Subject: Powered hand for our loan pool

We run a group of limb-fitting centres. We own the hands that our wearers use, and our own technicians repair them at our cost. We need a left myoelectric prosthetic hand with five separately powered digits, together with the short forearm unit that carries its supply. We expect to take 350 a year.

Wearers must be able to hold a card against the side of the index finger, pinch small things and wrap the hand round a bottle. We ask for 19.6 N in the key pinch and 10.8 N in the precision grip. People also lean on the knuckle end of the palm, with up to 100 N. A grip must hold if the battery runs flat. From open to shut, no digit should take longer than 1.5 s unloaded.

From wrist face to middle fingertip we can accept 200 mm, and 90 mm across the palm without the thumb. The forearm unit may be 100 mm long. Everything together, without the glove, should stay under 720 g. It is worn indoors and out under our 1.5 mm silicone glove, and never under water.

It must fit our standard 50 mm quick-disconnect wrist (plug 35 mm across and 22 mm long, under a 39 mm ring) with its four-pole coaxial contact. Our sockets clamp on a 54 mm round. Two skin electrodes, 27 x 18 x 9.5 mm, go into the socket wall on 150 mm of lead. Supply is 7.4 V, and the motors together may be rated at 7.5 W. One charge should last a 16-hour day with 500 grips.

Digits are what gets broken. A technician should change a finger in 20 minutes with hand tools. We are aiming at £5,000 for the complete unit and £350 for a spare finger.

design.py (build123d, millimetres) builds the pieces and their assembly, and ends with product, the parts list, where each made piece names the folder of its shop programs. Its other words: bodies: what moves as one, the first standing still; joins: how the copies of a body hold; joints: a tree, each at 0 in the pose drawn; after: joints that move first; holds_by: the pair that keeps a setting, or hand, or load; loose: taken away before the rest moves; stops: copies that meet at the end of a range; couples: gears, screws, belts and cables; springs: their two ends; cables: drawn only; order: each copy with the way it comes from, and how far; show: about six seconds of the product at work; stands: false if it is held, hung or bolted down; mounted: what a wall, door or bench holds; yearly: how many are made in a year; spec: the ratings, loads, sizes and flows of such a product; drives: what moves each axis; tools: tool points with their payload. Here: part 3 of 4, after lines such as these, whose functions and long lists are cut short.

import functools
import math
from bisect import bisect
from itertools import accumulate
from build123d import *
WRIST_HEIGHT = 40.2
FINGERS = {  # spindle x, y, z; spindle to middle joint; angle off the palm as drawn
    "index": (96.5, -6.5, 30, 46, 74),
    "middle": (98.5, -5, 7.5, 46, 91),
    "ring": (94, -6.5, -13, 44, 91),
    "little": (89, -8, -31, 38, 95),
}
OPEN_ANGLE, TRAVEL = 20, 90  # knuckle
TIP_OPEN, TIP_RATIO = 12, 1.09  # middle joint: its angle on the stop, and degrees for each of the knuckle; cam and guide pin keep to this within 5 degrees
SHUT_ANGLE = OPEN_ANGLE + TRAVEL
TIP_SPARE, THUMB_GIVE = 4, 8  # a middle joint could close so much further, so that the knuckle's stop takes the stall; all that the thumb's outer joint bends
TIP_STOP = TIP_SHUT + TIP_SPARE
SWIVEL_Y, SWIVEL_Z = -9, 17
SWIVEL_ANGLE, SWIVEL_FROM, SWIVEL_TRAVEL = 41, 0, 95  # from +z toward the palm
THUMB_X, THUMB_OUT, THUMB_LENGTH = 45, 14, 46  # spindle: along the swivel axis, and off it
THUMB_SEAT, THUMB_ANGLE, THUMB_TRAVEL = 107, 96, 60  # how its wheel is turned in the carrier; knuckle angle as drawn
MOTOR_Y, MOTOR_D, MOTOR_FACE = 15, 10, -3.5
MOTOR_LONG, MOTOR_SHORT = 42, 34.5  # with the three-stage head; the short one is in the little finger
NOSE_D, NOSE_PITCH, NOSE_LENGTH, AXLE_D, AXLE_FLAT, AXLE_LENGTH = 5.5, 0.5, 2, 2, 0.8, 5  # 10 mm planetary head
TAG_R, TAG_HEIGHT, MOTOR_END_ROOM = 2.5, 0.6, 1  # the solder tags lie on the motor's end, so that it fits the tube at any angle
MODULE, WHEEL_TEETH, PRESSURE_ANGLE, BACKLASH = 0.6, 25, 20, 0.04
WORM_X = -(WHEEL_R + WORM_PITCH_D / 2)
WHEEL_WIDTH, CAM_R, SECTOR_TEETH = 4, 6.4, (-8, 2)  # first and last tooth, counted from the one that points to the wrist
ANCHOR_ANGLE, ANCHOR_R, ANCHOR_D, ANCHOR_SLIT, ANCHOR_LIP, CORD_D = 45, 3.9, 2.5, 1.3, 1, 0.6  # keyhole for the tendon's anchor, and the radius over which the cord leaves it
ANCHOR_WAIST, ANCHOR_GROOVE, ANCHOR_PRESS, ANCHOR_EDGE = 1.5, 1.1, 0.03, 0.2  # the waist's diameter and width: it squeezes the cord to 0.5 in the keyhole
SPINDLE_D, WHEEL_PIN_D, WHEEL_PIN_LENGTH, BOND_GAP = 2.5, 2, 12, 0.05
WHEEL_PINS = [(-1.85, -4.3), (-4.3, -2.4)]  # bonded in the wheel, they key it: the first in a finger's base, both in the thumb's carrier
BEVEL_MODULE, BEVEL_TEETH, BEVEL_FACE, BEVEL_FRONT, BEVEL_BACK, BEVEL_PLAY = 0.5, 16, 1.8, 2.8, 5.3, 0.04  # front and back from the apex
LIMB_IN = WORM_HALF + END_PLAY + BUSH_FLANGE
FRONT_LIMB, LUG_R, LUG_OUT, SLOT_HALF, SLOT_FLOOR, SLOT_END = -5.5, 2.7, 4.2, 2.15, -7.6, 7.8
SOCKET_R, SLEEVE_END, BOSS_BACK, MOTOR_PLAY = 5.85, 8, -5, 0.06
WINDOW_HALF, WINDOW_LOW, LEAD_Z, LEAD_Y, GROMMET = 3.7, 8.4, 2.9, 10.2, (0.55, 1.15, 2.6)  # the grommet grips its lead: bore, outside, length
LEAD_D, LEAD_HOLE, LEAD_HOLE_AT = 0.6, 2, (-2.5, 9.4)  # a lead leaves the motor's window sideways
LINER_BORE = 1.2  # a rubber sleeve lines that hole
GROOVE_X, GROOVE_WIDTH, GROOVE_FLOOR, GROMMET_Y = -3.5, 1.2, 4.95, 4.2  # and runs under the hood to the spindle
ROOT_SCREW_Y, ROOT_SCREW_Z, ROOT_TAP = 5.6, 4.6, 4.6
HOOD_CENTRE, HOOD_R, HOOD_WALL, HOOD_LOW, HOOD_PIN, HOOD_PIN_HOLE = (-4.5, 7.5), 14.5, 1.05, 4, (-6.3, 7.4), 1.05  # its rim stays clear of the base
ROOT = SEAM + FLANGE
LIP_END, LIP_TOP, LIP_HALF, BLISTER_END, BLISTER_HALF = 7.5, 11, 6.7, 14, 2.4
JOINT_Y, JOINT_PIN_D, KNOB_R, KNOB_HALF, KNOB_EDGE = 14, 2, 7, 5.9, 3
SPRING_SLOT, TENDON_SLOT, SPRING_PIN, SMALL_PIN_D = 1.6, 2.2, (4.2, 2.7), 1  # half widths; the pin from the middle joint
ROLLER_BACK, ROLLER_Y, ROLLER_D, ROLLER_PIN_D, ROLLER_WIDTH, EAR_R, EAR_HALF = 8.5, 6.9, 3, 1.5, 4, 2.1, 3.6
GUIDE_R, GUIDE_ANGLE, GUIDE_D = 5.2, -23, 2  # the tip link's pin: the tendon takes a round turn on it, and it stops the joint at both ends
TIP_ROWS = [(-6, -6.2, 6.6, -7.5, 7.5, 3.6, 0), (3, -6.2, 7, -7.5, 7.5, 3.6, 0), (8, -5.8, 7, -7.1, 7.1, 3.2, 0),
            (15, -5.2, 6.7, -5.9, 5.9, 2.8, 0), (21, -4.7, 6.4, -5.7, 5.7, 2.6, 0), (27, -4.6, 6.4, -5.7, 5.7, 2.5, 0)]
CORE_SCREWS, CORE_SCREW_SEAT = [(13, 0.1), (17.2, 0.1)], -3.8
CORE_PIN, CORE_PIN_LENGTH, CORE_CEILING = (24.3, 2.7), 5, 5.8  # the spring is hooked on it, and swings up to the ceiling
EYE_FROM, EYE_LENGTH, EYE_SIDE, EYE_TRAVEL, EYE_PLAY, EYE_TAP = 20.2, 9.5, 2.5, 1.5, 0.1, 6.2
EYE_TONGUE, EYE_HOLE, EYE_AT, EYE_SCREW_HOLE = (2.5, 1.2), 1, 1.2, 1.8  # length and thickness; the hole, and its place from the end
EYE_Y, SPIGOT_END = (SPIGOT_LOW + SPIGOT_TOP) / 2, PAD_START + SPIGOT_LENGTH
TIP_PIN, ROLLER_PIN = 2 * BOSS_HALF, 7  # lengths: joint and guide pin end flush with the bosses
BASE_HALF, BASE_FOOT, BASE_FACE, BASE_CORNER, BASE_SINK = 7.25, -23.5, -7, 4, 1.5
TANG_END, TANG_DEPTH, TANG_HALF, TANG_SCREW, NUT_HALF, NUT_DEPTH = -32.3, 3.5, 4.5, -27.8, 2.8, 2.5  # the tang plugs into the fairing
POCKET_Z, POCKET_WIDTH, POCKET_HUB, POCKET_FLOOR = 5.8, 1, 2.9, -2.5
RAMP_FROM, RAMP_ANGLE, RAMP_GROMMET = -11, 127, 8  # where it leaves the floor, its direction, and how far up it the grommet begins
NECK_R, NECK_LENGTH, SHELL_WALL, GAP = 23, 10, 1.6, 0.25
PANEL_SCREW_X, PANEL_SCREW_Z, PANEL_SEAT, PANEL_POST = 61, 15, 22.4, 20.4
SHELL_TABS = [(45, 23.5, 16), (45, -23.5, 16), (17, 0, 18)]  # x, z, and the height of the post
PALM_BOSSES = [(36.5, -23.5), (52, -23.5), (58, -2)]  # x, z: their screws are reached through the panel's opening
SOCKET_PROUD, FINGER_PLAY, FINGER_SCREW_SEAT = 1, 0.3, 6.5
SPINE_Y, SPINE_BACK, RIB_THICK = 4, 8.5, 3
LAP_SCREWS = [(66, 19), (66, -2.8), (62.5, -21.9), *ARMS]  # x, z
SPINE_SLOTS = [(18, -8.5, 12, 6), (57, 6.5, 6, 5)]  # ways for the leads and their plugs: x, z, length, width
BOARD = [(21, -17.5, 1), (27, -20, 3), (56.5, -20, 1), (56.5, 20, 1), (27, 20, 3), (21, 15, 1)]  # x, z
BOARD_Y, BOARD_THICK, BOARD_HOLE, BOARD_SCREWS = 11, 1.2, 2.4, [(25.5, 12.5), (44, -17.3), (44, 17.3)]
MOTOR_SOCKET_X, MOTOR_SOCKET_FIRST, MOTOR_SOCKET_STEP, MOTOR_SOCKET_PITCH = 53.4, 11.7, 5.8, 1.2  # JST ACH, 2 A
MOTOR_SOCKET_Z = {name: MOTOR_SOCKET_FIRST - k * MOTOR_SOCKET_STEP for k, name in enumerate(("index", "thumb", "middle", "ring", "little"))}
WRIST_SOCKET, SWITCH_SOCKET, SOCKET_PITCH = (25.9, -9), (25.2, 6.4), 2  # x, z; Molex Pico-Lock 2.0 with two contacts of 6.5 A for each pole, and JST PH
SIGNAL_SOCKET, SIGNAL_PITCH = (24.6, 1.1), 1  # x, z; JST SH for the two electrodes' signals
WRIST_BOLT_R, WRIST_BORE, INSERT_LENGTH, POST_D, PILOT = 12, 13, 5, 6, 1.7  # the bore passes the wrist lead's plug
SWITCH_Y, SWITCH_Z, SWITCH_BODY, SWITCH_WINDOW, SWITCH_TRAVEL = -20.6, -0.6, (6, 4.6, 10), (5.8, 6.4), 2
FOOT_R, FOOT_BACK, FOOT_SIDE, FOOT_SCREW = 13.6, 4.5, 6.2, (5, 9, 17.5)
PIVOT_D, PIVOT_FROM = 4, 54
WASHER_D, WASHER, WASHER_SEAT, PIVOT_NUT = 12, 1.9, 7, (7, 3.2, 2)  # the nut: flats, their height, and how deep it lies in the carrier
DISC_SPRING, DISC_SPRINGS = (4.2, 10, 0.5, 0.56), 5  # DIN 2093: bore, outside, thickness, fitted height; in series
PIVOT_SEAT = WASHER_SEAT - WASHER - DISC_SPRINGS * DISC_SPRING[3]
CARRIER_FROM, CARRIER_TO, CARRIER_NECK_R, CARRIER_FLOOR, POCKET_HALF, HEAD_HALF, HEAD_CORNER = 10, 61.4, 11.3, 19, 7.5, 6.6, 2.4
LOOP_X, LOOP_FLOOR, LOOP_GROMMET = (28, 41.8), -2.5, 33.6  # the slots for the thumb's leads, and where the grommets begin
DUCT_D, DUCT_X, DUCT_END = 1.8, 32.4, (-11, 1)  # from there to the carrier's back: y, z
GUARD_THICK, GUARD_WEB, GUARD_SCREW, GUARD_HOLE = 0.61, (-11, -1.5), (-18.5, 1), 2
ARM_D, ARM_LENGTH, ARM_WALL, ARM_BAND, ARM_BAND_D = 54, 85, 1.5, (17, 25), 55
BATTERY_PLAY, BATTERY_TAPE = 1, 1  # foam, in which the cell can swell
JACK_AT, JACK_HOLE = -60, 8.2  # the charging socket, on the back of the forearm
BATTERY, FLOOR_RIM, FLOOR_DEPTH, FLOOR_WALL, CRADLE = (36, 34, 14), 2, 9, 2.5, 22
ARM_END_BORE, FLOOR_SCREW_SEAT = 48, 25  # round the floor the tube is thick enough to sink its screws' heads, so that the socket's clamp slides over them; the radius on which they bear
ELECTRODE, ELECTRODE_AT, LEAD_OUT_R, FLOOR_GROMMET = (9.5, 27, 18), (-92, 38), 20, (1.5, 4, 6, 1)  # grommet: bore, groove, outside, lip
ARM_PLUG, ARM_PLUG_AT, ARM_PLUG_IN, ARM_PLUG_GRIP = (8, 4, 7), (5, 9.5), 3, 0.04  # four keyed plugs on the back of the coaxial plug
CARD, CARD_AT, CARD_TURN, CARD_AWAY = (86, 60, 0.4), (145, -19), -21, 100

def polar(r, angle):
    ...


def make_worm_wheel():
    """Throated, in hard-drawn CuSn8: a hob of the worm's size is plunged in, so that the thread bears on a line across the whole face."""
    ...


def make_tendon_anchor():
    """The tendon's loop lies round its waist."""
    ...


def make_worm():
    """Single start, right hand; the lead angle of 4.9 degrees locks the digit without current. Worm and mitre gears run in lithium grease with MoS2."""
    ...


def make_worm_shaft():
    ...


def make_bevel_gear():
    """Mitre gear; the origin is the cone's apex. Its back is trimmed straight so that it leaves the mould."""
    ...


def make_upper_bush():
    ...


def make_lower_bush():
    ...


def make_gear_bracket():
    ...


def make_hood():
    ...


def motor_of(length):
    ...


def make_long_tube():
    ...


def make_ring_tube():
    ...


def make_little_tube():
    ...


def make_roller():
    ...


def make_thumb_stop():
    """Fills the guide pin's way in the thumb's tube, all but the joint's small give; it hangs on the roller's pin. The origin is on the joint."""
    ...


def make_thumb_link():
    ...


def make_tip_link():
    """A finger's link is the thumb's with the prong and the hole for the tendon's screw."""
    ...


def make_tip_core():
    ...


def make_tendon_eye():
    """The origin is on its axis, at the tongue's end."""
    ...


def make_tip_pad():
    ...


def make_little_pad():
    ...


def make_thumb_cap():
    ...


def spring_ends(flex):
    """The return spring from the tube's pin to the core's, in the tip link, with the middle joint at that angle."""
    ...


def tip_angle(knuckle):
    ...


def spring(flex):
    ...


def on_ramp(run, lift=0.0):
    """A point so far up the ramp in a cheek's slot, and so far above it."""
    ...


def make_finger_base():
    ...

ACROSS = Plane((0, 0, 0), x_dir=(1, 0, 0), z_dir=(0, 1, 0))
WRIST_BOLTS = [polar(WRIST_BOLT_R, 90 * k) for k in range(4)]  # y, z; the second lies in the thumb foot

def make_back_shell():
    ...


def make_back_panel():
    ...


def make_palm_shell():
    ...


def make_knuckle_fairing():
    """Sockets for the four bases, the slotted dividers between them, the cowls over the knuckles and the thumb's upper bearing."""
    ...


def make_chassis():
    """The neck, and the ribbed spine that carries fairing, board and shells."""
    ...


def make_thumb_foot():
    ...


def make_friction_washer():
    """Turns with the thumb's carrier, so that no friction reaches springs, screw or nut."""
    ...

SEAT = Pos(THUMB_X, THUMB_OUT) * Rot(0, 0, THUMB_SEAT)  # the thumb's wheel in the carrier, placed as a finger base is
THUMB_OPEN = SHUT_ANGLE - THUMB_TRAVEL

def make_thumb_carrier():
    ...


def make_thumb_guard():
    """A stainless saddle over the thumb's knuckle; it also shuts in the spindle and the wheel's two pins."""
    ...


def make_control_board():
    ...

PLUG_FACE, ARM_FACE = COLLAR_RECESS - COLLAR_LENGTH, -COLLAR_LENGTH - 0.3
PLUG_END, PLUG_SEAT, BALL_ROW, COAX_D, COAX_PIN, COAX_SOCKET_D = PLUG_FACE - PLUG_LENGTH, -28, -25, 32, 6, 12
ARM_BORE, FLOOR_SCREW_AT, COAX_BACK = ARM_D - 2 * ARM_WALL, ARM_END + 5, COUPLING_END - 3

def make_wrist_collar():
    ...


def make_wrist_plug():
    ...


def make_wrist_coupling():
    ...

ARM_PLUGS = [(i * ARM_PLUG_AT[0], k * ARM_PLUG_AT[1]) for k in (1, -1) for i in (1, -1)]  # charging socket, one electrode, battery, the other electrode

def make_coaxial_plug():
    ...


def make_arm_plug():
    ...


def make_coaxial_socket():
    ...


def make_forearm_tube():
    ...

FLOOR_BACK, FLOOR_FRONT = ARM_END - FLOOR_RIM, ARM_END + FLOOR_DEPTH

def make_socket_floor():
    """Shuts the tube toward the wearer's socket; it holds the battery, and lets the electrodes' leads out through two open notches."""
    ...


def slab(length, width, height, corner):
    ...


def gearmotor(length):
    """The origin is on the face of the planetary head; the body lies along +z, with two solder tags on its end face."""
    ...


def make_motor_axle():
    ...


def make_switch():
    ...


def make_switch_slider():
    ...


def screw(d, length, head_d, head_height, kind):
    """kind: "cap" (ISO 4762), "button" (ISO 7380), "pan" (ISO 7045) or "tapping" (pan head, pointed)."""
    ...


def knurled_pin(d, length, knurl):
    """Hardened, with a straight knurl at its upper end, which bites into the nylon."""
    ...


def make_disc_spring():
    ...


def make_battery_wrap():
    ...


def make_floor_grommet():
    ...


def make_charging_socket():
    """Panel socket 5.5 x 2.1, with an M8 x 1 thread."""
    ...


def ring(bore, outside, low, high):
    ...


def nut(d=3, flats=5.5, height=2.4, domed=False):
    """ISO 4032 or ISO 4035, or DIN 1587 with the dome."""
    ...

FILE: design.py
# ================================================================ where everything stands
HAND = Pos(0, 0, WRIST_HEIGHT)
WRIST = HAND * Rot(0, 90, 0)
CARRIER = HAND * Pos(0, SWIVEL_Y, SWIVEL_Z) * Rot(90 + SWIVEL_ANGLE, 0, 0)
DIGITS = [*FINGERS, "thumb"]
NUMBER = {name: k + 1 for k, name in enumerate(DIGITS)}
LENGTH = {**{name: f[3] for name, f in FINGERS.items()}, "thumb": THUMB_LENGTH}
ANGLE = {**{name: f[4] for name, f in FINGERS.items()}, "thumb": THUMB_ANGLE}
FLEX = {**{name: tip_angle(ANGLE[name]) for name in FINGERS}, "thumb": TIP_OPEN}
BASE = {**{name: HAND * Pos(*f[:3]) for name, f in FINGERS.items()}, "thumb": CARRIER * SEAT}
DIGIT = {name: BASE[name] * Rot(0, 0, -ANGLE[name]) for name in DIGITS}
TIP = {name: DIGIT[name] * Pos(LENGTH[name], JOINT_Y) * Rot(0, 0, -FLEX[name]) for name in DIGITS}
LONG_FINGERS = [name for name in FINGERS if motor_of(LENGTH[name]) == MOTOR_LONG]
SWITCH = HAND * Pos(0.05, SWITCH_Y, SWITCH_Z)
JACK_NUT = (8, 13, 4)  # ISO 4035; two of its edges bear on the tube's bore
JACK = WRIST * Plane((0, ARM_D / 2, JACK_AT), x_dir=(0, 0, 1), z_dir=(0, 1, 0)).location
JACK_GRIP = ARM_D / 2 - math.sqrt(ARM_BORE ** 2 - JACK_NUT[1] ** 2) / 2
CARD_Z = FINGERS["index"][2] + TIP_ROWS[0][4]


def facing(origin, way, x_dir=None):
    return Plane(origin, x_dir=x_dir, z_dir=way).location


def worm_place(name, y=0, way=1):
    """On the worm's axis, turned as the knuckle's angle has turned it."""
    return DIGIT[name] * facing((WORM_X, y, 0), (0, way, 0), (1, 0, 0)) * Rot(0, 0, way * WHEEL_TEETH * ANGLE[name])


def motor_place(name, x=MOTOR_FACE, turning_part=False):
    turn = WHEEL_TEETH * ANGLE[name] + 180 / BEVEL_TEETH if turning_part else 0
    return DIGIT[name] * facing((x, MOTOR_Y, 0), (1, 0, 0), (0, -1, 0)) * Rot(0, 0, turn)


def across(place, x, y, length):
    """A pin that lies across a digit."""
    return place * Pos(x, y, -length / 2)


def on_swivel(x, way=1):
    return CARRIER * facing((x, 0, 0), (way, 0, 0), (0, 1, 0))


def spring_place(name):
    a, b = spring_ends(FLEX[name])
    return TIP[name] * facing(a, b - a)


def grommet_places(name):
    """Where a digit's two leads are gripped in its bracket, and in its base or carrier. Each points the way that the lead runs to the board."""
    r = GROMMET[1] / 2
    in_bracket = [DIGIT[name] * facing((GROOVE_X, GROMMET_Y, side * (GROOVE_FLOOR + r)), (0, -1, 0)) for side in (1, -1)]
    if name in FINGERS:
        return in_bracket, [BASE[name] * facing((*on_ramp(RAMP_GROMMET + GROMMET[2], r), side * POCKET_Z), (*polar(1, RAMP_ANGLE), 0)) for side in (1, -1)]
    return in_bracket, [CARRIER * facing((LOOP_GROMMET, LOOP_FLOOR + r, side * POCKET_Z), (-1, 0, 0)) for side in (1, -1)]


def electrode_place(side):
    """They lie beside the arm on their leads, until the prosthetist sets them in opposite walls of the wearer's socket, over flexor and extensor."""
    return Pos(ELECTRODE_AT[0], side * ELECTRODE_AT[1])


def from_back(x, y, z):
    return HAND * facing((x, y, z), (0, 1, 0))


def from_wrist(x, y, z):
    return HAND * facing((x, y, z), (-1, 0, 0))


if __name__ == "__main__":
    base, wheel, bracket, hood = make_finger_base(), make_worm_wheel(), make_gear_bracket(), make_hood()
    worm, shaft, bevel, upper_bush, lower_bush = make_worm(), make_worm_shaft(), make_bevel_gear(), make_upper_bush(), make_lower_bush()
    long_tube, link, core, tip_pad, roller = make_long_tube(), make_tip_link(), make_tip_core(), make_tip_pad(), make_roller()
    motor, axle, curled_spring = gearmotor(MOTOR_LONG), make_motor_axle(), spring(FLEX["middle"])
    spindle, wheel_pin, hood_pin = knurled_pin(SPINDLE_D, 14, 2), knurled_pin(WHEEL_PIN_D, WHEEL_PIN_LENGTH, 2.5), knurled_pin(SMALL_PIN_D, 14, 1)
    tip_pin, core_pin, eye, anchor = knurled_pin(JOINT_PIN_D, TIP_PIN, 1.5), knurled_pin(SMALL_PIN_D, CORE_PIN_LENGTH, 0.9), make_tendon_eye(), make_tendon_anchor()
    spring_pin, roller_pin = knurled_pin(SMALL_PIN_D, 10, 2), knurled_pin(ROLLER_PIN_D, ROLLER_PIN, 1.2)
    liner = ring(LINER_BORE, LEAD_HOLE, WINDOW_HALF, GROOVE_FLOOR)
    disc_spring, grommet, floor_grommet, arm_plug = make_disc_spring(), ring(*GROMMET[:2], -GROMMET[2], 0), make_floor_grommet(), make_arm_plug()
    small_screw, core_screw, guard_screw = screw(1.6, 8, 3, 1.6, "cap"), screw(1.6, 9.5, 3, 1.33, "tapping"), screw(1.6, 5, 3, 1.33, "tapping")
    finger_screw, wrist_screw, frame_screw = screw(3, 10, 5.5, 3, "cap"), screw(3, 35, 5.5, 3, "cap"), screw(3, 10, 5.7, 1.65, "button")
    shell_screw, boss_screw = screw(2.2, 6.5, 4.2, 1.83, "tapping"), screw(2.2, 13, 4.2, 1.83, "tapping")
    base_nut, insert, electrode = nut(), ring(3, 4, -INSERT_LENGTH, 0), slab(*ELECTRODE[1:], ELECTRODE[0], 5)
    assembly = Compound(children=[
        WRIST * make_forearm_tube(),  # Forearm tube-1
        WRIST * make_socket_floor(),  # Socket floor-1
        *[WRIST * facing((side * FLOOR_SCREW_SEAT, 0, FLOOR_SCREW_AT), (side, 0, 0)) * shell_screw for side in (1, -1)],  # Shell screw
        WRIST * Pos(0, 0, FLOOR_FRONT) * slab(*BATTERY[1:], BATTERY_TAPE, 2),  # Battery tape-1
        WRIST * Pos(0, 0, FLOOR_FRONT + BATTERY_TAPE) * slab(*BATTERY[1:], BATTERY[0], 2),  # Battery-1
        WRIST * Pos(0, 0, FLOOR_FRONT + BATTERY_TAPE) * make_battery_wrap(),  # Battery wrap-1
        JACK * make_charging_socket(),  # Charging socket-1
        JACK * Pos(0, 0, -JACK_GRIP - JACK_NUT[2]) * nut(*JACK_NUT),  # Socket nut-1
        *[electrode_place(side) * electrode for side in (1, -1)],  # Electrode
        *[WRIST * Pos(0, side * LEAD_OUT_R, FLOOR_FRONT) * floor_grommet for side in (1, -1)],  # Floor grommet
        *[WRIST * Pos(x, y, COAX_BACK + ARM_PLUG_IN) * arm_plug for x, y in ARM_PLUGS],  # Arm plug
        WRIST * make_wrist_coupling(),  # Wrist coupling-1
        WRIST * make_coaxial_plug(),  # Coaxial plug-1
        WRIST * make_coaxial_socket(),  # Coaxial socket-1
        WRIST * make_wrist_plug(),  # Wrist plug-1
        WRIST * make_wrist_collar(),  # Wrist collar-1
        *[from_wrist(PLUG_SEAT, y, z) * wrist_screw for y, z in WRIST_BOLTS],  # Wrist screw
        HAND * make_chassis(),  # Chassis-1
        HAND * make_knuckle_fairing(),  # Knuckle fairing-1
        HAND * make_palm_shell(),  # Palm shell-1
        HAND * make_back_shell(),  # Back shell-1
        HAND * make_back_panel(),  # Back panel-1
        HAND * make_thumb_foot(),  # Thumb foot-1
        HAND * ACROSS.offset(BOARD_Y).location * make_control_board(),  # Control board-1
        SWITCH * make_switch(),  # Switch-1
        SWITCH * Pos(0, 0, SWITCH_TRAVEL / 2) * make_switch_slider(),  # Switch slider-1
        *[from_wrist(0, y, z) * insert for y, z in WRIST_BOLTS],  # Insert
        *[from_back(x, SPINE_Y, z) * insert for x, z in LAP_SCREWS],  # Insert
        from_back(FOOT_SCREW[0], FOOT_BACK, FOOT_SCREW[2]) * insert,  # Insert-10
        *[from_back(x, SPINE_BACK, z) * frame_screw for x, z in LAP_SCREWS],  # Frame screw
        from_back(*FOOT_SCREW) * frame_screw,  # Frame screw-6
        *[from_back(x, SPINE_BACK, z) * boss_screw for x, z in PALM_BOSSES],  # Palm screw
        *[from_back(x, BOARD_Y + BOARD_THICK, z) * shell_screw for x, z in BOARD_SCREWS],  # Shell screw
        *[from_back(x, y + 2, z) * shell_screw for x, z, y in SHELL_TABS],  # Shell screw
        *[from_back(PANEL_SCREW_X, PANEL_SEAT, z) * shell_screw for z in (PANEL_SCREW_Z, -PANEL_SCREW_Z)],  # Shell screw
        CARRIER * make_thumb_carrier(),  # Thumb carrier-1
        BASE["thumb"] * make_thumb_guard(),  # Thumb guard-1
        *[BASE["thumb"] * facing((*GUARD_SCREW, side * (HEAD_HALF + GUARD_THICK)), (0, 0, side)) * guard_screw for side in (1, -1)],  # Guard screw
        on_swivel(PIVOT_FROM + 18, -1) * knurled_pin(PIVOT_D, 18, 5),  # Pivot pin-1
        on_swivel(PIVOT_SEAT, -1) * screw(4, 18, 7.6, 2.2, "button"),  # Pivot screw-1
        on_swivel(WASHER_SEAT - WASHER) * make_friction_washer(),  # Friction washer-1
        *[on_swivel(PIVOT_SEAT + (k + k % 2) * DISC_SPRING[3], (-1) ** k) * disc_spring for k in range(DISC_SPRINGS)],  # Disc spring
        on_swivel(CARRIER_FLOOR - PIVOT_NUT[2]) * nut(4, *PIVOT_NUT[:2], domed=True),  # Pivot nut-1
        *[BASE[name] * base for name in FINGERS],  # Finger base
        *[BASE[name] * facing((TANG_SCREW, NUT_DEPTH - TANG_DEPTH, 0), (0, -1, 0), (0, 0, 1)) * base_nut for name in FINGERS],  # Base nut
        *[BASE[name] * facing((TANG_SCREW, FINGER_SCREW_SEAT, 0), (0, 1, 0)) * finger_screw for name in FINGERS],  # Finger screw
        *[across(BASE[name], 0, 0, 14) * spindle for name in FINGERS],  # Spindle
        across(BASE["thumb"], 0, 0, 13) * knurled_pin(SPINDLE_D, 13, 1.5),  # Thumb spindle-1
        *[BASE[name] * wheel for name in DIGITS],  # Worm wheel
        *[BASE[name] * Pos(*polar(ANCHOR_R, ANCHOR_ANGLE)) * anchor for name in FINGERS],  # Tendon anchor
        *[across(BASE[name], *WHEEL_PINS[0], WHEEL_PIN_LENGTH) * wheel_pin for name in DIGITS],  # Wheel pin
        across(BASE["thumb"], *WHEEL_PINS[1], WHEEL_PIN_LENGTH) * wheel_pin,  # Wheel pin-6
        *[DIGIT[name] * bracket for name in DIGITS],  # Gear bracket
        *[DIGIT[name] * facing((WORM_X, LIMB_IN, 0), (0, 1, 0)) * upper_bush for name in DIGITS],  # Upper bush
        *[DIGIT[name] * facing((WORM_X, -LIMB_IN, 0), (0, -1, 0)) * lower_bush for name in DIGITS],  # Lower bush
        *[place * grommet for end in (0, 1) for name in DIGITS for place in grommet_places(name)[end]],  # Grommet
        *[DIGIT[name] * facing((*LEAD_HOLE_AT, 0), (0, 0, side)) * liner for name in DIGITS for side in (1, -1)],  # Lead bush
        *[worm_place(name) * worm for name in DIGITS],  # Worm
        *[worm_place(name) * shaft for name in DIGITS],  # Worm shaft
        *[worm_place(name, MOTOR_Y, -1) * bevel for name in DIGITS],  # Bevel gear
        *[motor_place(name, WORM_X, True) * bevel for name in DIGITS],  # Bevel gear
        *[motor_place(name) * motor for name in LONG_FINGERS],  # Gearmotor
        *[motor_place(name, turning_part=True) * axle for name in LONG_FINGERS],  # Gearmotor axle
        motor_place("thumb") * motor,  # Thumb gearmotor-1
        motor_place("thumb", turning_part=True) * axle,  # Thumb gearmotor axle-1
        motor_place("little") * gearmotor(MOTOR_SHORT),  # Short gearmotor-1
        motor_place("little", turning_part=True) * axle,  # Short gearmotor axle-1
        *[DIGIT[name] * hood for name in DIGITS],  # Hood
        *[across(DIGIT[name], *HOOD_PIN, 14) * hood_pin for name in DIGITS],  # Hood pin
        *[DIGIT[name] * long_tube for name in ("index", "middle", "thumb")],  # Long tube
        DIGIT["ring"] * make_ring_tube(),  # Ring tube-1
        DIGIT["little"] * make_little_tube(),  # Little tube-1
        *[DIGIT[name] * facing((LIP_END, ROOT_SCREW_Y, z), (1, 0, 0)) * small_screw for name in DIGITS for z in (ROOT_SCREW_Z, -ROOT_SCREW_Z)],  # Root screw
        *[DIGIT[name] * Pos(LENGTH[name] - ROLLER_BACK, ROLLER_Y) * roller for name in FINGERS],  # Roller
        *[across(DIGIT[name], LENGTH[name] - ROLLER_BACK, ROLLER_Y, ROLLER_PIN) * roller_pin for name in DIGITS],  # Roller pin
        DIGIT["thumb"] * Pos(THUMB_LENGTH, JOINT_Y) * make_thumb_stop(),  # Thumb stop-1
        *[across(DIGIT[name], LENGTH[name] + SPRING_PIN[0], JOINT_Y + SPRING_PIN[1], 10) * spring_pin for name in DIGITS],  # Spring pin
        *[TIP[name] * link for name in FINGERS],  # Tip link
        TIP["thumb"] * make_thumb_link(),  # Thumb link-1
        *[TIP[name] * core for name in FINGERS],  # Tip core
        TIP["thumb"] * core,  # Thumb core-1
        *[TIP[name] * facing((x, y, CORE_SCREW_SEAT), (0, 0, -1)) * core_screw for name in DIGITS for x, y in CORE_SCREWS],  # Core screw
        *[across(TIP[name], *CORE_PIN, CORE_PIN_LENGTH) * core_pin for name in DIGITS],  # Core pin
        *[TIP[name] * Pos(EYE_FROM, EYE_Y) * eye for name in FINGERS],  # Tendon eye
        *[TIP[name] * facing((SPIGOT_END, EYE_Y, 0), (1, 0, 0)) * small_screw for name in FINGERS],  # Tendon screw
        *[across(TIP[name], 0, 0, TIP_PIN) * tip_pin for name in DIGITS],  # Joint pin
        *[across(TIP[name], *polar(GUIDE_R, GUIDE_ANGLE), TIP_PIN) * tip_pin for name in DIGITS],  # Guide pin
        *[TIP[name] * tip_pad for name in ("index", "middle", "ring")],  # Tip pad
        TIP["little"] * make_little_pad(),  # Little pad-1
        TIP["thumb"] * make_thumb_cap(),  # Thumb cap-1
        spring_place("index") * spring(FLEX["index"]),  # Index spring-1
        *[spring_place(name) * curled_spring for name in ("middle", "ring")],  # Finger spring
        spring_place("little") * spring(FLEX["little"]),  # Little spring-1
        spring_place("thumb") * spring(FLEX["thumb"]),  # Thumb spring-1
        HAND * Pos(*CARD_AT, CARD_Z) * Rot(0, 0, CARD_TURN) * slab(*CARD, 0.3),  # Card-1
    ])


# ================================================================ the product
def at(place, *point):
    return [round(v, 3) for v in (place * Pos(*point)).position]


def way(place, *direction):
    return [round(v, 5) for v in (place * Pos(*direction)).position - place.position]


def made(name, material, finish, **more):
    return {name: {"folder": name.lower().replace(" ", "_"), "material": material, "finish": finish, **more}}


def bought(name, what, **more):
    return {name: {"bought": what, **more}}


def pin(name, d, length):
    return bought(name, f"knurled pin {d} x {length}, hardened stainless steel", material="stainless steel 420", finish="stainless steel", grams=round(0.0061 * d * d * length, 2))


def thread(male, d, pitch, start, end):
    return {"male": male, "d": d, "pitch": pitch, "from": start, "to": end}


NYLON, BEIGE, CREAM = "#c9c6ae plastic", "#e6c188 paint", "#e4dcbc plastic"
LONG_UNIT = "geared DC motor 10 mm, coreless, 4.5 V 1.5 W, 64:1"
THUMB_UNIT = "geared DC motor 10 mm, coreless, 4.5 V 1.5 W, 91:1"
SHORT_UNIT = "geared DC motor 10 mm, short, coreless, 4.5 V 0.75 W, 64:1"
WRIST_UNIT = "quick-disconnect wrist 50 mm with ball detent"
SLIP_RING_UNIT = "slip ring, four-pole coaxial wrist connector, 8 A"
SWITCH_UNIT = "slide switch 12 V 0.5 A"
NOSE = [thread(True, NOSE_D, NOSE_PITCH, [0, 0, 0], [0, 0, -NOSE_LENGTH])]
TUBE = {"index": "Long tube-1", "middle": "Long tube-2", "ring": "Ring tube-1", "little": "Little tube-1", "thumb": "Long tube-3"}
MOTOR = {**{name: f"Gearmotor-{k + 1}" for k, name in enumerate(LONG_FINGERS)}, "little": "Short gearmotor-1", "thumb": "Thumb gearmotor-1"}
AXLE = {name: motor_copy.replace("-", " axle-") for name, motor_copy in MOTOR.items()}
SPRING = {"index": "Index spring-1", "middle": "Finger spring-1", "ring": "Finger spring-2", "little": "Little spring-1", "thumb": "Thumb spring-1"}
PAD = {"index": "Tip pad-1", "middle": "Tip pad-2", "ring": "Tip pad-3", "little": "Little pad-1", "thumb": "Thumb cap-1"}
LINK = {**{name: f"Tip link-{NUMBER[name]}" for name in FINGERS}, "thumb": "Thumb link-1"}
CORE = {**{name: f"Tip core-{NUMBER[name]}" for name in FINGERS}, "thumb": "Thumb core-1"}
SPINDLE = {**{name: f"Spindle-{NUMBER[name]}" for name in FINGERS}, "thumb": "Thumb spindle-1"}
HOLDER = {**{name: f"Finger base-{NUMBER[name]}" for name in FINGERS}, "thumb": "Thumb carrier-1"}
STANDS_ON = {**{name: "palm" for name in FINGERS}, "thumb": "carrier"}
INSERT_IN = ["Chassis-1", "Thumb foot-1", "Chassis-1", "Chassis-1", *["Knuckle fairing-1"] * len(LAP_SCREWS), "Thumb foot-1"]
# Rated and peak torque at the knuckle, and degrees a second. A motor runs free at 21000 rpm on 7.4 V; with the middle joint that is 180 mm/s at the fingertip.
RATINGS = {**{name: (0.48, 0.98, 80) for name in LONG_FINGERS}, "little": (0.25, 0.62, 80), "thumb": (0.68, 1.51, 56)}
KEY_PINCH, PRECISION_GRIP, LEAN = 19.6, 10.8, 100  # newtons; the last when the wearer leans on the knuckles


def copies(piece, first, last):
    return [f"{piece}-{k}" for k in range(first, last + 1)]


def own(name, *pieces):
    return [f"{piece}-{NUMBER[name]}" for piece in pieces]


def pair(name, piece):
    return copies(piece, 2 * NUMBER[name] - 1, 2 * NUMBER[name])


def base_grommets(name):
    first = 2 * (len(DIGITS) + NUMBER[name]) - 1
    return copies("Grommet", first, first + 1)


def bevels(name):
    """On the worm shaft, and on the motor."""
    return [f"Bevel gear-{NUMBER[name]}", f"Bevel gear-{NUMBER[name] + len(DIGITS)}"]


def wheel_pins(name):
    return own(name, "Wheel pin") + ([] if name in FINGERS else ["Wheel pin-6"])


def digit_bodies(name):
    in_ears, tensioner = (own(name, "Roller"), own(name, "Tendon eye", "Tendon screw")) if name in FINGERS else (["Thumb stop-1"], [])
    return {name: [*own(name, "Gear bracket", "Upper bush", "Lower bush", "Hood", "Hood pin", "Spring pin", "Roller pin"), TUBE[name], MOTOR[name], *pair(name, "Root screw"),
                   *pair(name, "Grommet"), *pair(name, "Lead bush"), *in_ears],
            f"{name} tip": [LINK[name], *own(name, "Joint pin", "Guide pin", "Core pin"), CORE[name], PAD[name], *pair(name, "Core screw"), SPRING[name], *tensioner],
            f"{name} worm": [*own(name, "Worm", "Worm shaft"), bevels(name)[0]],
            f"{name} motor": [AXLE[name], bevels(name)[1]]}


def digit_joins(name):
    pressed = [("Worm shaft", "Worm"), ("Hood pin", "Hood"), *([("Tendon anchor", "Worm wheel")] if name in FINGERS else [])]
    in_bracket = [*own(name, "Upper bush", "Lower bush"), *pair(name, "Grommet"), MOTOR[name]]  # the motor is screwed home with threadlocker
    return [*([*own(name, a, b), "press"] for a, b in pressed), *([copy, TUBE[name], "press"] for copy in own(name, "Spring pin", "Roller pin")),
            *([copy, LINK[name], "press"] for copy in own(name, "Joint pin", "Guide pin")),
            *([copy, *own(name, "Gear bracket"), "glue"] for copy in in_bracket), *([copy, *own(name, "Gear bracket"), "press"] for copy in pair(name, "Lead bush")),
            *([copy, HOLDER[name], "press"] for copy in (SPINDLE[name], *wheel_pins(name))), *([copy, *own(name, "Worm wheel"), "glue"] for copy in wheel_pins(name)),
            [bevels(name)[0], *own(name, "Worm shaft"), "glue"], [bevels(name)[1], AXLE[name], "glue"], [PAD[name], LINK[name], "snap"],
            [*own(name, "Core pin"), CORE[name], "press"], *([copy, HOLDER[name], "glue"] for copy in base_grommets(name))]


def knuckle_range(name):
    return [(OPEN_ANGLE if name in FINGERS else THUMB_OPEN) - ANGLE[name], SHUT_ANGLE - ANGLE[name]]


def digit_joints(name):
    axis, most = way(BASE[name], 0, 0, -1), TIP_STOP if name in FINGERS else TIP_OPEN + THUMB_GIVE
    hinge = lambda joint, on, place, along, **more: {"name": joint, "type": "hinge", "on": on, "moves": joint, "at": place, "axis": along, **more}
    return [hinge(name, STANDS_ON[name], at(BASE[name], 0, 0, 0), axis, range=knuckle_range(name), holds_by=own(name, "Worm", "Worm wheel")),
            hinge(f"{name} tip", name, at(TIP[name], 0, 0, 0), axis, range=[round(TIP_OPEN - FLEX[name], 2), round(most - FLEX[name], 2)],
                  **({} if name in FINGERS else {"after": {"thumb": THUMB_OPEN - THUMB_ANGLE}})),
            hinge(f"{name} worm", name, at(DIGIT[name], WORM_X, 0, 0), way(DIGIT[name], 0, 1, 0)),
            hinge(f"{name} motor", name, at(DIGIT[name], MOTOR_FACE, MOTOR_Y, 0), way(DIGIT[name], 1, 0, 0))]


def digit_couples(name):
    tendon = [{"follows": f"{name} tip", "drive": name, "ratio": TIP_RATIO, "cable": True}] if name in FINGERS else []
    return [{"follows": f"{name} worm", "drive": name, "ratio": WHEEL_TEETH, "between": own(name, "Worm", "Worm wheel")},
            {"follows": f"{name} motor", "drive": f"{name} worm", "ratio": 1, "between": bevels(name)[::-1]}, *tendon]


def put(what, place, direction, travel):
    return {"put": [what] if isinstance(what, str) else what, "from": way(place, *direction), "travel": travel}

def digit_steps(name):
    """Gears into the bracket; the wheel is pinned in its base or carrier, and both go into mesh; then tube and tip link.
    The tendon is hitched to its eye and clamped in the wheel beforehand; its screw sets it with the finger straight, and is reached again by peeling off the pad."""
    d, t, b = DIGIT[name], TIP[name], BASE[name]
    sideways = lambda pins: put(pins, d, (0, 0, 1), 18)
    bush_in = lambda piece, lift: {"put": own(name, piece), "path": [way(d, 0, lift, 0), way(d, -10, 0, 0)]}
    if name in FINGERS:
        nut_in, in_ears = put(own(name, "Base nut"), b, (0, -1, 0), 5), put(own(name, "Roller"), d, (0, -1, 0), 6)
        tensioner = [put(own(name, "Tendon eye"), t, (-1, 0, 0), 40), put(own(name, "Tendon screw"), t, (1, 0, 0), 15)]
        wheel_steps = [{"group": f"{name} wheel", "steps": [{"put": own(name, "Worm wheel")}, sideways(own(name, "Tendon anchor"))]}, put(f"@{name} wheel", b, (1, 1, 0), 20)]
        leads_in = put(base_grommets(name), b, (0, 1, 0), 10)
    else:
        nut_in = {"put": ["Pivot nut-1"], "path": [way(CARRIER, PIVOT_NUT[2] + 1, 0, 0), way(CARRIER, 0, 25, 0)]}
        in_ears, tensioner = put("Thumb stop-1", d, (0.2, -1, 0), 10), []
        wheel_steps, leads_in = [put(own(name, "Worm wheel"), b, (1, 1, 0), 20)], put(base_grommets(name), CARRIER, (0, 1, 0), 22)
    base_steps = [{"put": [HOLDER[name]]}, nut_in, leads_in, *wheel_steps, sideways(wheel_pins(name))]
    core_steps = [{"put": [CORE[name]]}, put(SPRING[name], spring_place(name), (0, 0, -1), 30), sideways(own(name, "Core pin"))]
    tip_steps = [{"put": [LINK[name]]}, *tensioner, {"group": f"{name} core", "steps": core_steps}, put(f"@{name} core", t, (-1, 0, 0), 34), put(pair(name, "Core screw"), t, (0, 0, -1), 14)]
    return [{"put": own(name, "Gear bracket")}, bush_in("Upper bush", -4.8), bush_in("Lower bush", 2.6),
            *(put(copy, d, (0, 0, side), 4) for piece in ("Lead bush", "Grommet") for copy, side in zip(pair(name, piece), (1, -1))), put(own(name, "Worm"), d, (-1, 0, 0), 10),
            put(own(name, "Worm shaft"), d, (0, 1, 0), 30), put(bevels(name)[0], d, (0, 1, 0), 15), put(bevels(name)[1], d, (0, 1, 0), 15),
            put([MOTOR[name], AXLE[name]], d, (1, 0, 0), 20),
            {"group": f"{name} base", "steps": base_steps}, {"put": [f"@{name} base"], "path": [way(d, 1.6, 0, 0), way(d, 6, -30, 0)]}, sideways(SPINDLE[name]),
            put(TUBE[name], d, (1, 0, 0), 45), put(pair(name, "Root screw"), d, (1, 0, 0), 10), in_ears, sideways(own(name, "Roller pin", "Spring pin")),
            {"group": f"{name} tip", "steps": tip_steps}, put(f"@{name} tip", t, (1, 0, 0), 20), sideways(own(name, "Joint pin", "Guide pin")), put(PAD[name], t, (1, 0, 0), 14),
            put(own(name, "Hood"), d, (-1, 1, 0), 25), sideways(own(name, "Hood pin"))]


def through(*stretches):
    """A cable's points: each stretch is a body, a placement, and its points (point, or point and direction)."""
    return [[on, at(place, *p[:3]), *([way(place, *p[3:])] if len(p) > 3 else [])] for on, place, points in stretches for p in points]


def tendon(name, side):
    """One strand of the spliced, pre-stretched loop of UHMWPE braid, 450 N a strand; it has no knot. Round the anchor, over the wheel's cam and the roller, once round the guide pin, to the eye."""
    z, lift, (x, y) = side * (CORD_D / 2 + 0.02), CORD_D / 2 + 0.05, polar(GUIDE_R, GUIDE_ANGLE)
    turn = [(x + u, y + v, z * (1 + 2 * k / 3), -v, u, 0) for k, (u, v) in enumerate(polar(GUIDE_D / 2 + lift, 15 + 90 * k) for k in range(4))]
    return {"d": CORD_D, "finish": "#5d7a66 plastic", "through": through(
        ("palm", BASE[name] * Rot(0, 0, ANCHOR_ANGLE) * Pos(ANCHOR_R, 0), [(*polar((ANCHOR_D + ANCHOR_WAIST) / 4, side * angle), 0) for angle in (180, 135, 90, 45)]),
        ("palm", BASE[name], [(*polar(CAM_R - 0.1, ANCHOR_ANGLE - 3), z), (*polar(CAM_R + lift + 0.1, ANCHOR_ANGLE - 18), z)]),
        (name, DIGIT[name], [(5.5, 7.5, z), (BLISTER_END, WINDOW_LOW + lift, z, 1, 0, 0), (LENGTH[name] - ROLLER_BACK, ROLLER_Y + ROLLER_D / 2 + lift, z, 1, 0, 0)]),
        (f"{name} tip", TIP[name], [*turn, (CORE_SCREWS[1][0], EYE_Y - 0.7, 3 * z), (EYE_FROM + EYE_AT, EYE_Y, 2.5 * z)]))}


def motor_lead(name, side):
    """Fine-stranded, and gripped by a grommet on either side of the knuckle, with 22 mm between them. The pair comes with its plug: it is laid in the cheeks' slots
    and the bracket's grooves, and soldered to the motor's tags before the tube goes on."""
    end, socket, level = MOTOR_FACE + motor_of(LENGTH[name]), MOTOR_SOCKET_Z[name] + side * MOTOR_SOCKET_PITCH / 2, BOARD_Y + BOARD_THICK + 0.6
    out, z, apart = side * (GROOVE_FLOOR + GROMMET[1] / 2), side * POCKET_Z, side * LEAD_D
    in_bracket, in_base = (places[(1 - side) // 2] for places in grommet_places(name))
    gripped = [(0, 0, -GROMMET[2], 0, 0, 1), (0, 0, 0, 0, 0, 1)]
    in_digit = [(name, DIGIT[name], [(end + 0.5, MOTOR_Y - 0.6, side * TAG_R, 0, -1, 0), (end + 0.5, 11.4, side * TAG_R, 0, -1, 0), (end - 1.4, 9.5, side * TAG_R, -1, 0, 0),
                                     (SLEEVE_END, LEAD_Y, side * LEAD_Z, -1, 0, 0), (-1, LEAD_HOLE_AT[1], side * LEAD_Z, -1, 0, 0), (*LEAD_HOLE_AT, side * WINDOW_HALF, 0, 0, side),
                                     (*LEAD_HOLE_AT, side * (GROOVE_FLOOR - 0.3), 0, 0, side), (GROOVE_X + 0.1, 8.6, out)]), (name, in_bracket, gripped), (name, DIGIT[name], [(GROOVE_X, 3, side * 5.65)])]
    on_board = [(MOTOR_SOCKET_X + 3.5, level, socket, -1, 0, 0), (MOTOR_SOCKET_X - 1.9, level - 0.3, socket, -1, 0, 0)]
    if name in FINGERS:
        route = [("palm", BASE[name], [(-3.4, 1.9, z), (-6, 0, z), (*on_ramp(4.5, 1.6), z)]), ("palm", in_base, gripped), ("palm", BASE[name], [(*on_ramp(17, 0.6), z), (BASE_FOOT - 0.5, 14.5, z)])]
    else:
        route = [("carrier", CARRIER, [(LOOP_X[1] - 0.7, 9, z, 0, -1, 0), (LOOP_X[1] - 1.6, 1.5, z)]), ("carrier", in_base, gripped),
                 ("carrier", CARRIER, [(DUCT_X, LOOP_FLOOR - 1, z - side), (DUCT_X, DUCT_END[0], side * DUCT_END[1])])]
    in_palm = ("palm", HAND, [*((x, y, at_z + apart) for x, y, at_z in LEAD_WAYS[name]), *on_board])
    return {"d": LEAD_D, "finish": "red rubber" if side > 0 else "black rubber", "through": through(*in_digit, *route, in_palm)}


LEAD_WAYS = {"index": [(68, 17, 27.5), (66.8, 16.5, 18), (63.5, 14, 10.5), (60, 13, 10.8)], "middle": [(68, 13, 6), (61, 13, 1)], "ring": [(65.5, 13, -9), (60.5, 13, -6)],
             "little": [(61.5, 13, -27), (65.5, 13.5, -20), (65.3, 13.5, -12.5), (61, 13, -10.6)], "thumb": [(37, 1.5, 4), (46, -1, 3), (55, 1.5, 6), (58.3, 6, 6.5), (58.8, 11, 6.2)]}
SLOT_X, SLOT_Z = SPINE_SLOTS[0][:2]
WRIST_CORES = ("black", "black", "red", "red", "yellow", "white")  # two for each pole of the battery; the signals to close and to open


def wrist_core(k):
    (u, v), (x, z), top = polar(1.3, 270 + 60 * k), WRIST_SOCKET, BOARD_Y + BOARD_THICK
    way = [(PLUG_FACE, u, v, 1, 0, 0), (7, u - 1, v - 2.5), (13, u - 0.5, SLOT_Z + 2 + v)]
    if k < 4:
        pole = z + (k - 1.5) * SOCKET_PITCH
        way += [(15.5, 7, SLOT_Z + 0.6 * (pole - z), 0, 1, 0), (BOARD[0][0], top + 0.8, pole, 1, 0, 0), (x, top + 0.6, pole, 1, 0, 0)]
    else:
        (x, z), apart = SIGNAL_SOCKET, (k - 4.5) * SIGNAL_PITCH
        way += [(17.2, 7, SLOT_Z + 1.5 + apart, 0, 1, 0), (18, top + 3, -4 + apart), (x - 2, top + 6, z - 0.8 + apart), (x, top + 4, z + apart, 0, -1, 0), (x, top, z + apart, 0, -1, 0)]
    return {"d": 1.2 if k < 4 else 0.8, "finish": f"{WRIST_CORES[k]} rubber", "through": through(("palm", HAND, way))}


def switch_lead(side):
    x, z = SWITCH_SOCKET
    return {"d": 0.8, "finish": "red rubber", "through": through(("palm", HAND, [
        (SWITCH_BODY[0], SWITCH_Y + 2.6, SWITCH_Z + side * 1.5, 1, 0, 0), (NECK_LENGTH + 1, SWITCH_Y + 2.8, SWITCH_Z + side * 1.5), (SLOT_X + side * 0.5, -12, -6), (19 + side * 0.5, -3, SLOT_Z + 2),
        (19 + side * 0.5, 8, SLOT_Z + 2, 0, 1, 0), (19.8 + side * 0.4, BOARD_Y + 3, -3.8), (20.5 + side * 0.5, BOARD_Y + 6, 1.5), (x - 1.5 + side, BOARD_Y + 9, z - 1),
        (x + side, BOARD_Y + 7, z, 0, -1, 0), (x + side, BOARD_Y + BOARD_THICK, z, 0, -1, 0)]))}


def arm_lead(points, d, finish):
    return {"d": d, "finish": finish, "through": through(("forearm", WRIST, points))}


def into_plug(k, across=0.0):
    x, y = ARM_PLUGS[k]
    return (x + across, y, COAX_BACK + ARM_PLUG_IN - ARM_PLUG[2], 0, 0, 1)


def battery_lead(side, finish):
    """With a loop beside the cradle: 90 mm, so that it is plugged in with the battery outside the tube."""
    s = side * 0.8
    return arm_lead([(13 + s, 0, BATTERY_TOP, 0, 0, 1), (13 + s, -5.5, BATTERY_TOP + 4.5, 0, -1, 0), (14 + s, -12, BATTERY_TOP - 3, 0, 0, -1), (15 + s, -13.5, FLOOR_FRONT + 8, 0, 0, -1),
                     (10, -15 + s, FLOOR_FRONT + 3, -1, 0, 0), (5 - s, -15, FLOOR_FRONT + 8, 0, 0, 1), into_plug(2, -s)], 1.5, finish)


def charging_lead(side, finish):
    s = side * 1.5
    return arm_lead([(s, ARM_D / 2 - 13, JACK_AT, 0, -1, 0), (2 + s, 10, JACK_AT + 4, 0, 0, 1), into_plug(0, s)], 1, finish)


def electrode_lead(side):
    """Three cores in one sheath, 150 mm long outside the arm, and a bow of slack inside."""
    place, y, r = electrode_place(side), side * LEAD_OUT_R, 0.75
    outside = [(-ELECTRODE[1] / 2, 0, ELECTRODE[0] / 2, -1, 0, 0), (-40, 0, r, -1, 0, 0), (-62, -side * 12, r), (-72, -side * 18, 20, 0, 0, 1)]
    inside = [(0, y, FLOOR_BACK - 35, 0, 0, 1), (0, y, FLOOR_FRONT + 2, 0, 0, 1), (-17, side * 14.5, JACK_AT - 6, 0, 0, 1), into_plug(2 - side)]
    return {"d": 2 * r, "finish": "grey rubber", "through": through(("forearm", place, outside), ("forearm", WRIST, inside))}


BATTERY_TOP = FLOOR_FRONT + BATTERY_TAPE + BATTERY[0]
POLES = ((1, "red rubber"), (-1, "black rubber"))
BACK, TO_WRIST = (0, 1, 0), (-1, 0, 0)
OPENED = {name: OPEN_ANGLE - ANGLE[name] for name in FINGERS}
THUMB_OUT_MOVE = THUMB_OPEN - THUMB_ANGLE

product = {
    "name": "Myoelectric prosthetic hand",
    "yearly": 350,
    "pieces": {
        **made("Chassis", "PA12", NYLON), **made("Knuckle fairing", "PA12", "#e2b878 paint"), **made("Palm shell", "PA12", BEIGE),
        **made("Back shell", "PA12", BEIGE), **made("Back panel", "PA12", BEIGE), **made("Thumb foot", "PA12", "#f2eae0 plastic"),
        **made("Thumb carrier", "PA12", NYLON), **made("Thumb guard", "stainless steel 304", "stainless steel"),
        **made("Control board", "FR4", "green plastic"), **made("Wrist collar", "acetal (POM)", "#dcdae4 plastic"),
        **made("Forearm tube", "aluminium 6061-T6", "#0e0c0c paint"), **made("Socket floor", "PA12", "black plastic"),
        **made("Finger base", "PA6-GF30", NYLON), **made("Worm wheel", "phosphor bronze", "bronze"),
        **made("Gear bracket", "aluminium 7075-T6", "aluminium", threads=[
            thread(False, NOSE_D, NOSE_PITCH, [MOTOR_FACE, MOTOR_Y, 0], [FRONT_LIMB, MOTOR_Y, 0]),
            *(thread(False, 1.6, 0.35, [ROOT, ROOT_SCREW_Y, z], [ROOT - ROOT_TAP, ROOT_SCREW_Y, z]) for z in (ROOT_SCREW_Z, -ROOT_SCREW_Z))]),
        **made("Upper bush", "phosphor bronze", "bronze"), **made("Lower bush", "phosphor bronze", "bronze"),
        **made("Worm", "stainless steel 420", "stainless steel"), **made("Worm shaft", "stainless steel 420", "stainless steel"),
        **made("Bevel gear", "stainless steel 420", "stainless steel"), **made("Hood", "PA6", "#c8c5ba plastic"),
        **made("Long tube", "PA6", "#c2c0b2 plastic"), **made("Ring tube", "PA6", "#c2c0b2 plastic"), **made("Little tube", "PA6", "#c2c0b2 plastic"),
        **made("Roller", "acetal (POM)", "white plastic"), **made("Tip link", "PA6-GF30", NYLON), **made("Tip core", "acetal (POM)", "#efe8da plastic"),
        **made("Thumb link", "PA6-GF30", NYLON),
        **made("Thumb core", "acetal (POM)", NYLON, folder="tip_core"), **made("Thumb stop", "PA12", NYLON), **made("Friction washer", "stainless steel 304", "stainless steel"),
        **made("Tendon anchor", "brass C360", "brass"),
        **made("Tendon eye", "brass C360", "brass", threads=[thread(False, 1.6, 0.35, [EYE_LENGTH, 0, 0], [EYE_LENGTH - EYE_TAP, 0, 0])]),
        **made("Tip pad", "rubber NBR", CREAM), **made("Little pad", "rubber NBR", CREAM), **made("Thumb cap", "rubber NBR", "#c9bd98 plastic"),
        # The four names are one spring, drawn at the length to which each stretches it
        **made("Index spring", "stainless steel 304", "stainless steel"), **made("Finger spring", "stainless steel 304", "stainless steel"),
        **made("Little spring", "stainless steel 304", "stainless steel"), **made("Thumb spring", "stainless steel 304", "stainless steel"),
        **bought("Gearmotor", LONG_UNIT, material="steel", finish="#3a3f46 paint", grams=17.8, threads=NOSE),
        **bought("Gearmotor axle", LONG_UNIT, material="steel", finish="steel", grams=0.2),
        **bought("Thumb gearmotor", THUMB_UNIT, material="steel", finish="#3a3f46 paint", grams=17.8, threads=NOSE),
        **bought("Thumb gearmotor axle", THUMB_UNIT, material="steel", finish="steel", grams=0.2),
        **bought("Short gearmotor", SHORT_UNIT, material="steel", finish="#3a3f46 paint", grams=14.8, threads=NOSE),
        **bought("Short gearmotor axle", SHORT_UNIT, material="steel", finish="steel", grams=0.2),
        **bought("Wrist plug", WRIST_UNIT, material="brass", finish="brass", grams=60),
        **bought("Wrist coupling", WRIST_UNIT, material="aluminium", finish="aluminium", grams=50),
        **bought("Coaxial plug", SLIP_RING_UNIT, material="PA6", finish="black plastic", grams=8),
        **bought("Coaxial socket", SLIP_RING_UNIT, material="PA6", finish="black plastic", grams=3),
        **bought("Battery tape", "double-sided foam tape, 1 mm", material="foam", finish="grey rubber", grams=0.1),
        **bought("Battery wrap", "foam tape, 1.5 mm, squeezed to 1 mm", material="foam", finish="grey rubber", grams=0.2),
        **bought("Grommet", "neoprene sleeve 0.55 x 1.15, 2.6 long", material="rubber", finish="white rubber", grams=0.01),
        **bought("Lead bush", "neoprene sleeve 1.3 x 2.1, 1.25 long, squeezed into a 2 mm hole", material="rubber", finish="black rubber", grams=0.01),
        **bought("Battery", "lithium-polymer battery 7.4 V 800 mAh 15 C with protection circuit and thermistor", material="plastic", finish="blue plastic", grams=38),
        **bought("Electrode", "myoelectric sensor with amplifier, 7.4 V", material="plastic", finish="#d8c8b0 plastic", grams=4.5),
        **bought("Floor grommet", "cable grommet for a 4 mm hole, bore 1.5", material="rubber", finish="black rubber", grams=0.1),
        **bought("Arm plug", "keyed cable plug, three poles, 8 A", material="PA6", finish="black plastic", grams=0.3),
        **bought("Switch", SWITCH_UNIT, material="plastic", finish="black plastic", grams=0.6),
        **bought("Switch slider", SWITCH_UNIT, material="plastic", finish="black plastic", grams=0.1),
        **bought("Card", "business card 86 x 60", material="card", finish="#dccfc8 paint", grams=1.7, prop=True),
        **pin("Spindle", SPINDLE_D, 14), **pin("Thumb spindle", SPINDLE_D, 13), **pin("Wheel pin", WHEEL_PIN_D, WHEEL_PIN_LENGTH), **pin("Hood pin", SMALL_PIN_D, 14),
        **pin("Joint pin", JOINT_PIN_D, TIP_PIN), **pin("Guide pin", GUIDE_D, TIP_PIN), **pin("Spring pin", SMALL_PIN_D, 10), **pin("Core pin", SMALL_PIN_D, CORE_PIN_LENGTH),
        **pin("Roller pin", ROLLER_PIN_D, ROLLER_PIN), **pin("Pivot pin", PIVOT_D, 18),
        # The machine screws go in with threadlocker of medium strength
        **bought("Root screw", "ISO4762 M1.6x8", finish="stainless steel"), **bought("Tendon screw", "ISO4762 M1.6x8", finish="stainless steel"),  # the tendon's has a nylon patch, and stays where it is set
        **bought("Core screw", "TAPPING 1.6x9.5"), **bought("Guard screw", "TAPPING 1.6x5"),
        **bought("Finger screw", "ISO4762 M3x10"), **bought("Wrist screw", "ISO4762 M3x35"), **bought("Pivot screw", "ISO7380 M4x18"),
        **bought("Frame screw", "ISO7380 M3x10"), **bought("Shell screw", "TAPPING 2.2x6.5"), **bought("Palm screw", "TAPPING 2.2x13"),
        **bought("Base nut", "ISO4032 M3"), **bought("Pivot nut", "DIN1587 M4"), **bought("Insert", "INSERT M3x5"),
        **bought("Charging socket", "JACK 5.5x2.1"), **bought("Socket nut", "ISO4035 M8x1"),
        **bought("Disc spring", "disc spring DIN 2093 10 x 4.2 x 0.5, free height 0.75, 294 N at 0.56", material="spring steel", finish="steel", grams=0.25),
    },
    "bodies": {
        "forearm": ["Forearm tube-1"],
        "palm": ["Chassis-1", "Knuckle fairing-1", "Palm shell-1", "Back shell-1", "Back panel-1", "Thumb foot-1", "Control board-1", "Switch-1", "Wrist plug-1", "Wrist collar-1",
                 "Coaxial socket-1", *copies("Wrist screw", 1, 4), *copies("Insert", 1, 10), *copies("Frame screw", 1, 6),
                 *copies("Palm screw", 1, 3), *copies("Shell screw", 3, 10),
                 *(copy for name in FINGERS for copy in (*own(name, "Finger base", "Base nut", "Finger screw", "Spindle", "Worm wheel", "Wheel pin", "Tendon anchor"), *base_grommets(name)))],
        "slider": ["Switch slider-1"],
        "carrier": ["Thumb carrier-1", "Thumb guard-1", *copies("Guard screw", 1, 2), "Pivot pin-1", "Thumb spindle-1", *own("thumb", "Worm wheel"), *wheel_pins("thumb"),
                    "Friction washer-1", *copies("Disc spring", 1, DISC_SPRINGS), "Pivot screw-1", "Pivot nut-1", *base_grommets("thumb")],
        **{key: members for name in DIGITS for key, members in digit_bodies(name).items()},
        "card": ["Card-1"],
    },
    "joins": [
        ["Wrist coupling-1", "Forearm tube-1", "glue"], ["Coaxial plug-1", "Wrist coupling-1", "glue"], ["Coaxial socket-1", "Wrist plug-1", "glue"],
        ["Battery tape-1", "Socket floor-1", "glue"], ["Battery-1", "Battery tape-1", "glue"], ["Battery wrap-1", "Battery-1", "glue"],
        *([copy, "Coaxial plug-1", "press"] for copy in copies("Arm plug", 1, 4)), ["Switch-1", "Chassis-1", "glue"],
        ["Pivot pin-1", "Thumb carrier-1", "press"], ["Thumb stop-1", TUBE["thumb"], "glue"],
        *([f"Insert-{k + 1}", host, "press"] for k, host in enumerate(INSERT_IN)),  # knurled, and melted in
        *(join for name in DIGITS for join in digit_joins(name)),
    ],
    "joints": [
        {"name": "wrist", "type": "hinge", "on": "forearm", "moves": "palm", "at": at(HAND, BALL_ROW, 0, 0), "axis": [1, 0, 0], "holds_by": ["Wrist plug-1", "Wrist coupling-1"]},
        {"name": "switch", "type": "slide", "on": "palm", "moves": "slider", "at": at(SWITCH, 3, 0, 1), "axis": [0, 0, 1], "range": [-SWITCH_TRAVEL, 0], "holds_by": ["Switch slider-1", "Switch-1"]},
        # Washer, springs, screw and nut all turn with the carrier; the screw is set from the wrist side.
        {"name": "swivel", "type": "hinge", "on": "palm", "moves": "carrier", "at": at(CARRIER, CARRIER_FROM, 0, 0), "axis": [1, 0, 0],
         "range": [SWIVEL_FROM - SWIVEL_ANGLE, SWIVEL_FROM + SWIVEL_TRAVEL - SWIVEL_ANGLE], "after": {"thumb": THUMB_OUT_MOVE}, "holds_by": ["Thumb foot-1", "Thumb carrier-1"]},
        *(joint for name in DIGITS for joint in digit_joints(name)),
        {"name": "card", "type": "slide", "on": "forearm", "moves": "card", "at": at(HAND, *CARD_AT, CARD_Z), "axis": [1, 0, 0], "range": [0, CARD_AWAY], "loose": True},
    ],
    "stops": [
        {"joint": "swivel", "at": SWIVEL_FROM - SWIVEL_ANGLE, "between": ["Thumb carrier-1", "Thumb foot-1"]},
        {"joint": "swivel", "at": SWIVEL_FROM + SWIVEL_TRAVEL - SWIVEL_ANGLE, "between": ["Thumb carrier-1", "Thumb foot-1"]},
        {"joint": "thumb tip", "at": 0, "between": ["Guide pin-5", TUBE["thumb"]]},
        {"joint": "thumb tip", "at": THUMB_GIVE, "between": ["Guide pin-5", "Thumb stop-1"]},
        *({"joint": name, "at": end, "between": [*own(name, "Gear bracket"), HOLDER[name]]} for name in DIGITS for end in knuckle_range(name)),
        {"joint": "switch", "at": 0, "between": ["Switch slider-1", "Switch-1"]},
        {"joint": "switch", "at": -SWITCH_TRAVEL, "between": ["Switch slider-1", "Switch-1"]},
    ],
    "couples": [couple for name in DIGITS for couple in digit_couples(name)],
    # 1.5 W motor: 1.5 mNm for good and 3.1 mNm at 0.94 A, through 1600:1 (thumb 3.3 mNm at 1.02 A, through 2275:1) at 20%, greased. The worm holds the grip without a brake.
    "drives": [{"joint": name, "by": [MOTOR[name], AXLE[name]], "rated": rated, "peak": peak, "speed": speed} for name, (rated, peak, speed) in RATINGS.items()],
    "tools": [{"on": PAD[name], "at": at(TIP[name], 38 if PAD[name].startswith("Tip") else 33, -5, 0), "payload_kg": 0.5} for name in DIGITS],
    "springs": [{"copy": SPRING[name], "from": [name, at(TIP[name], *spring_ends(FLEX[name])[0])], "to": [f"{name} tip", at(TIP[name], *spring_ends(FLEX[name])[1])]} for name in DIGITS],
    # Rails: 7.4 V from the battery, 8.4 V when charged. All five digits stalled then draw pulses of 7.9 A at most, 2.5 A in the mean, through the battery's plug and the coaxial plug (8 A),
    #   two cores of the wrist lead and two contacts of J1 for each pole (13 A), fuse F1 (8 A) and the transistor Q1, whose gate the slide switch (J2, two leads) pulls down.
    #   Switched off, the whole board is dead and the worms keep the grip.
    #   3.3 V, 20 mA, from U2 for the controller U1 and the amplifiers. The charging socket's plug is bridged to the battery's in the coaxial plug; the charger is a unit of its own.
    # Motors: 4.5 V windings, fed by pulse width; a stall takes pulses of 1.76 A at most (little finger 0.88 A). Each has a red and a black lead on a 2 A plug, a bridge of four
    #   transistors (5 A) with its gate driver, and a shunt with amplifier and filter. By these the controller holds the mean current to 0.94 A (thumb 1.02 A, little finger 0.6 A),
    #   which it reads as 200 counts or more, and cuts it a tenth of a second after a stall:
    #   index J3 on U3 and U8, thumb J4 on U4 and U9, middle J5 on U5 and U10, ring J6 on U6 and U11, little J7 on U7 and U12. There are no encoders and no brakes.
    # Electrodes: three cores each, out through the socket floor, plugged into the coaxial plug; their two signals reach U1's analogue inputs through the wrist lead and J8,
    #   each over a divider that keeps it below the controller's supply, and holds it at rest when its electrode is unplugged.
    "cables": [
        *(tendon(name, side) for name in FINGERS for side in (1, -1)),
        *(motor_lead(name, side) for name in DIGITS for side in (1, -1)),
        *(wrist_core(k) for k in range(len(WRIST_CORES))), switch_lead(1), switch_lead(-1),
        *(lead(*pole) for lead in (battery_lead, charging_lead) for pole in POLES),
        *(electrode_lead(side) for side in (1, -1)),
    ],
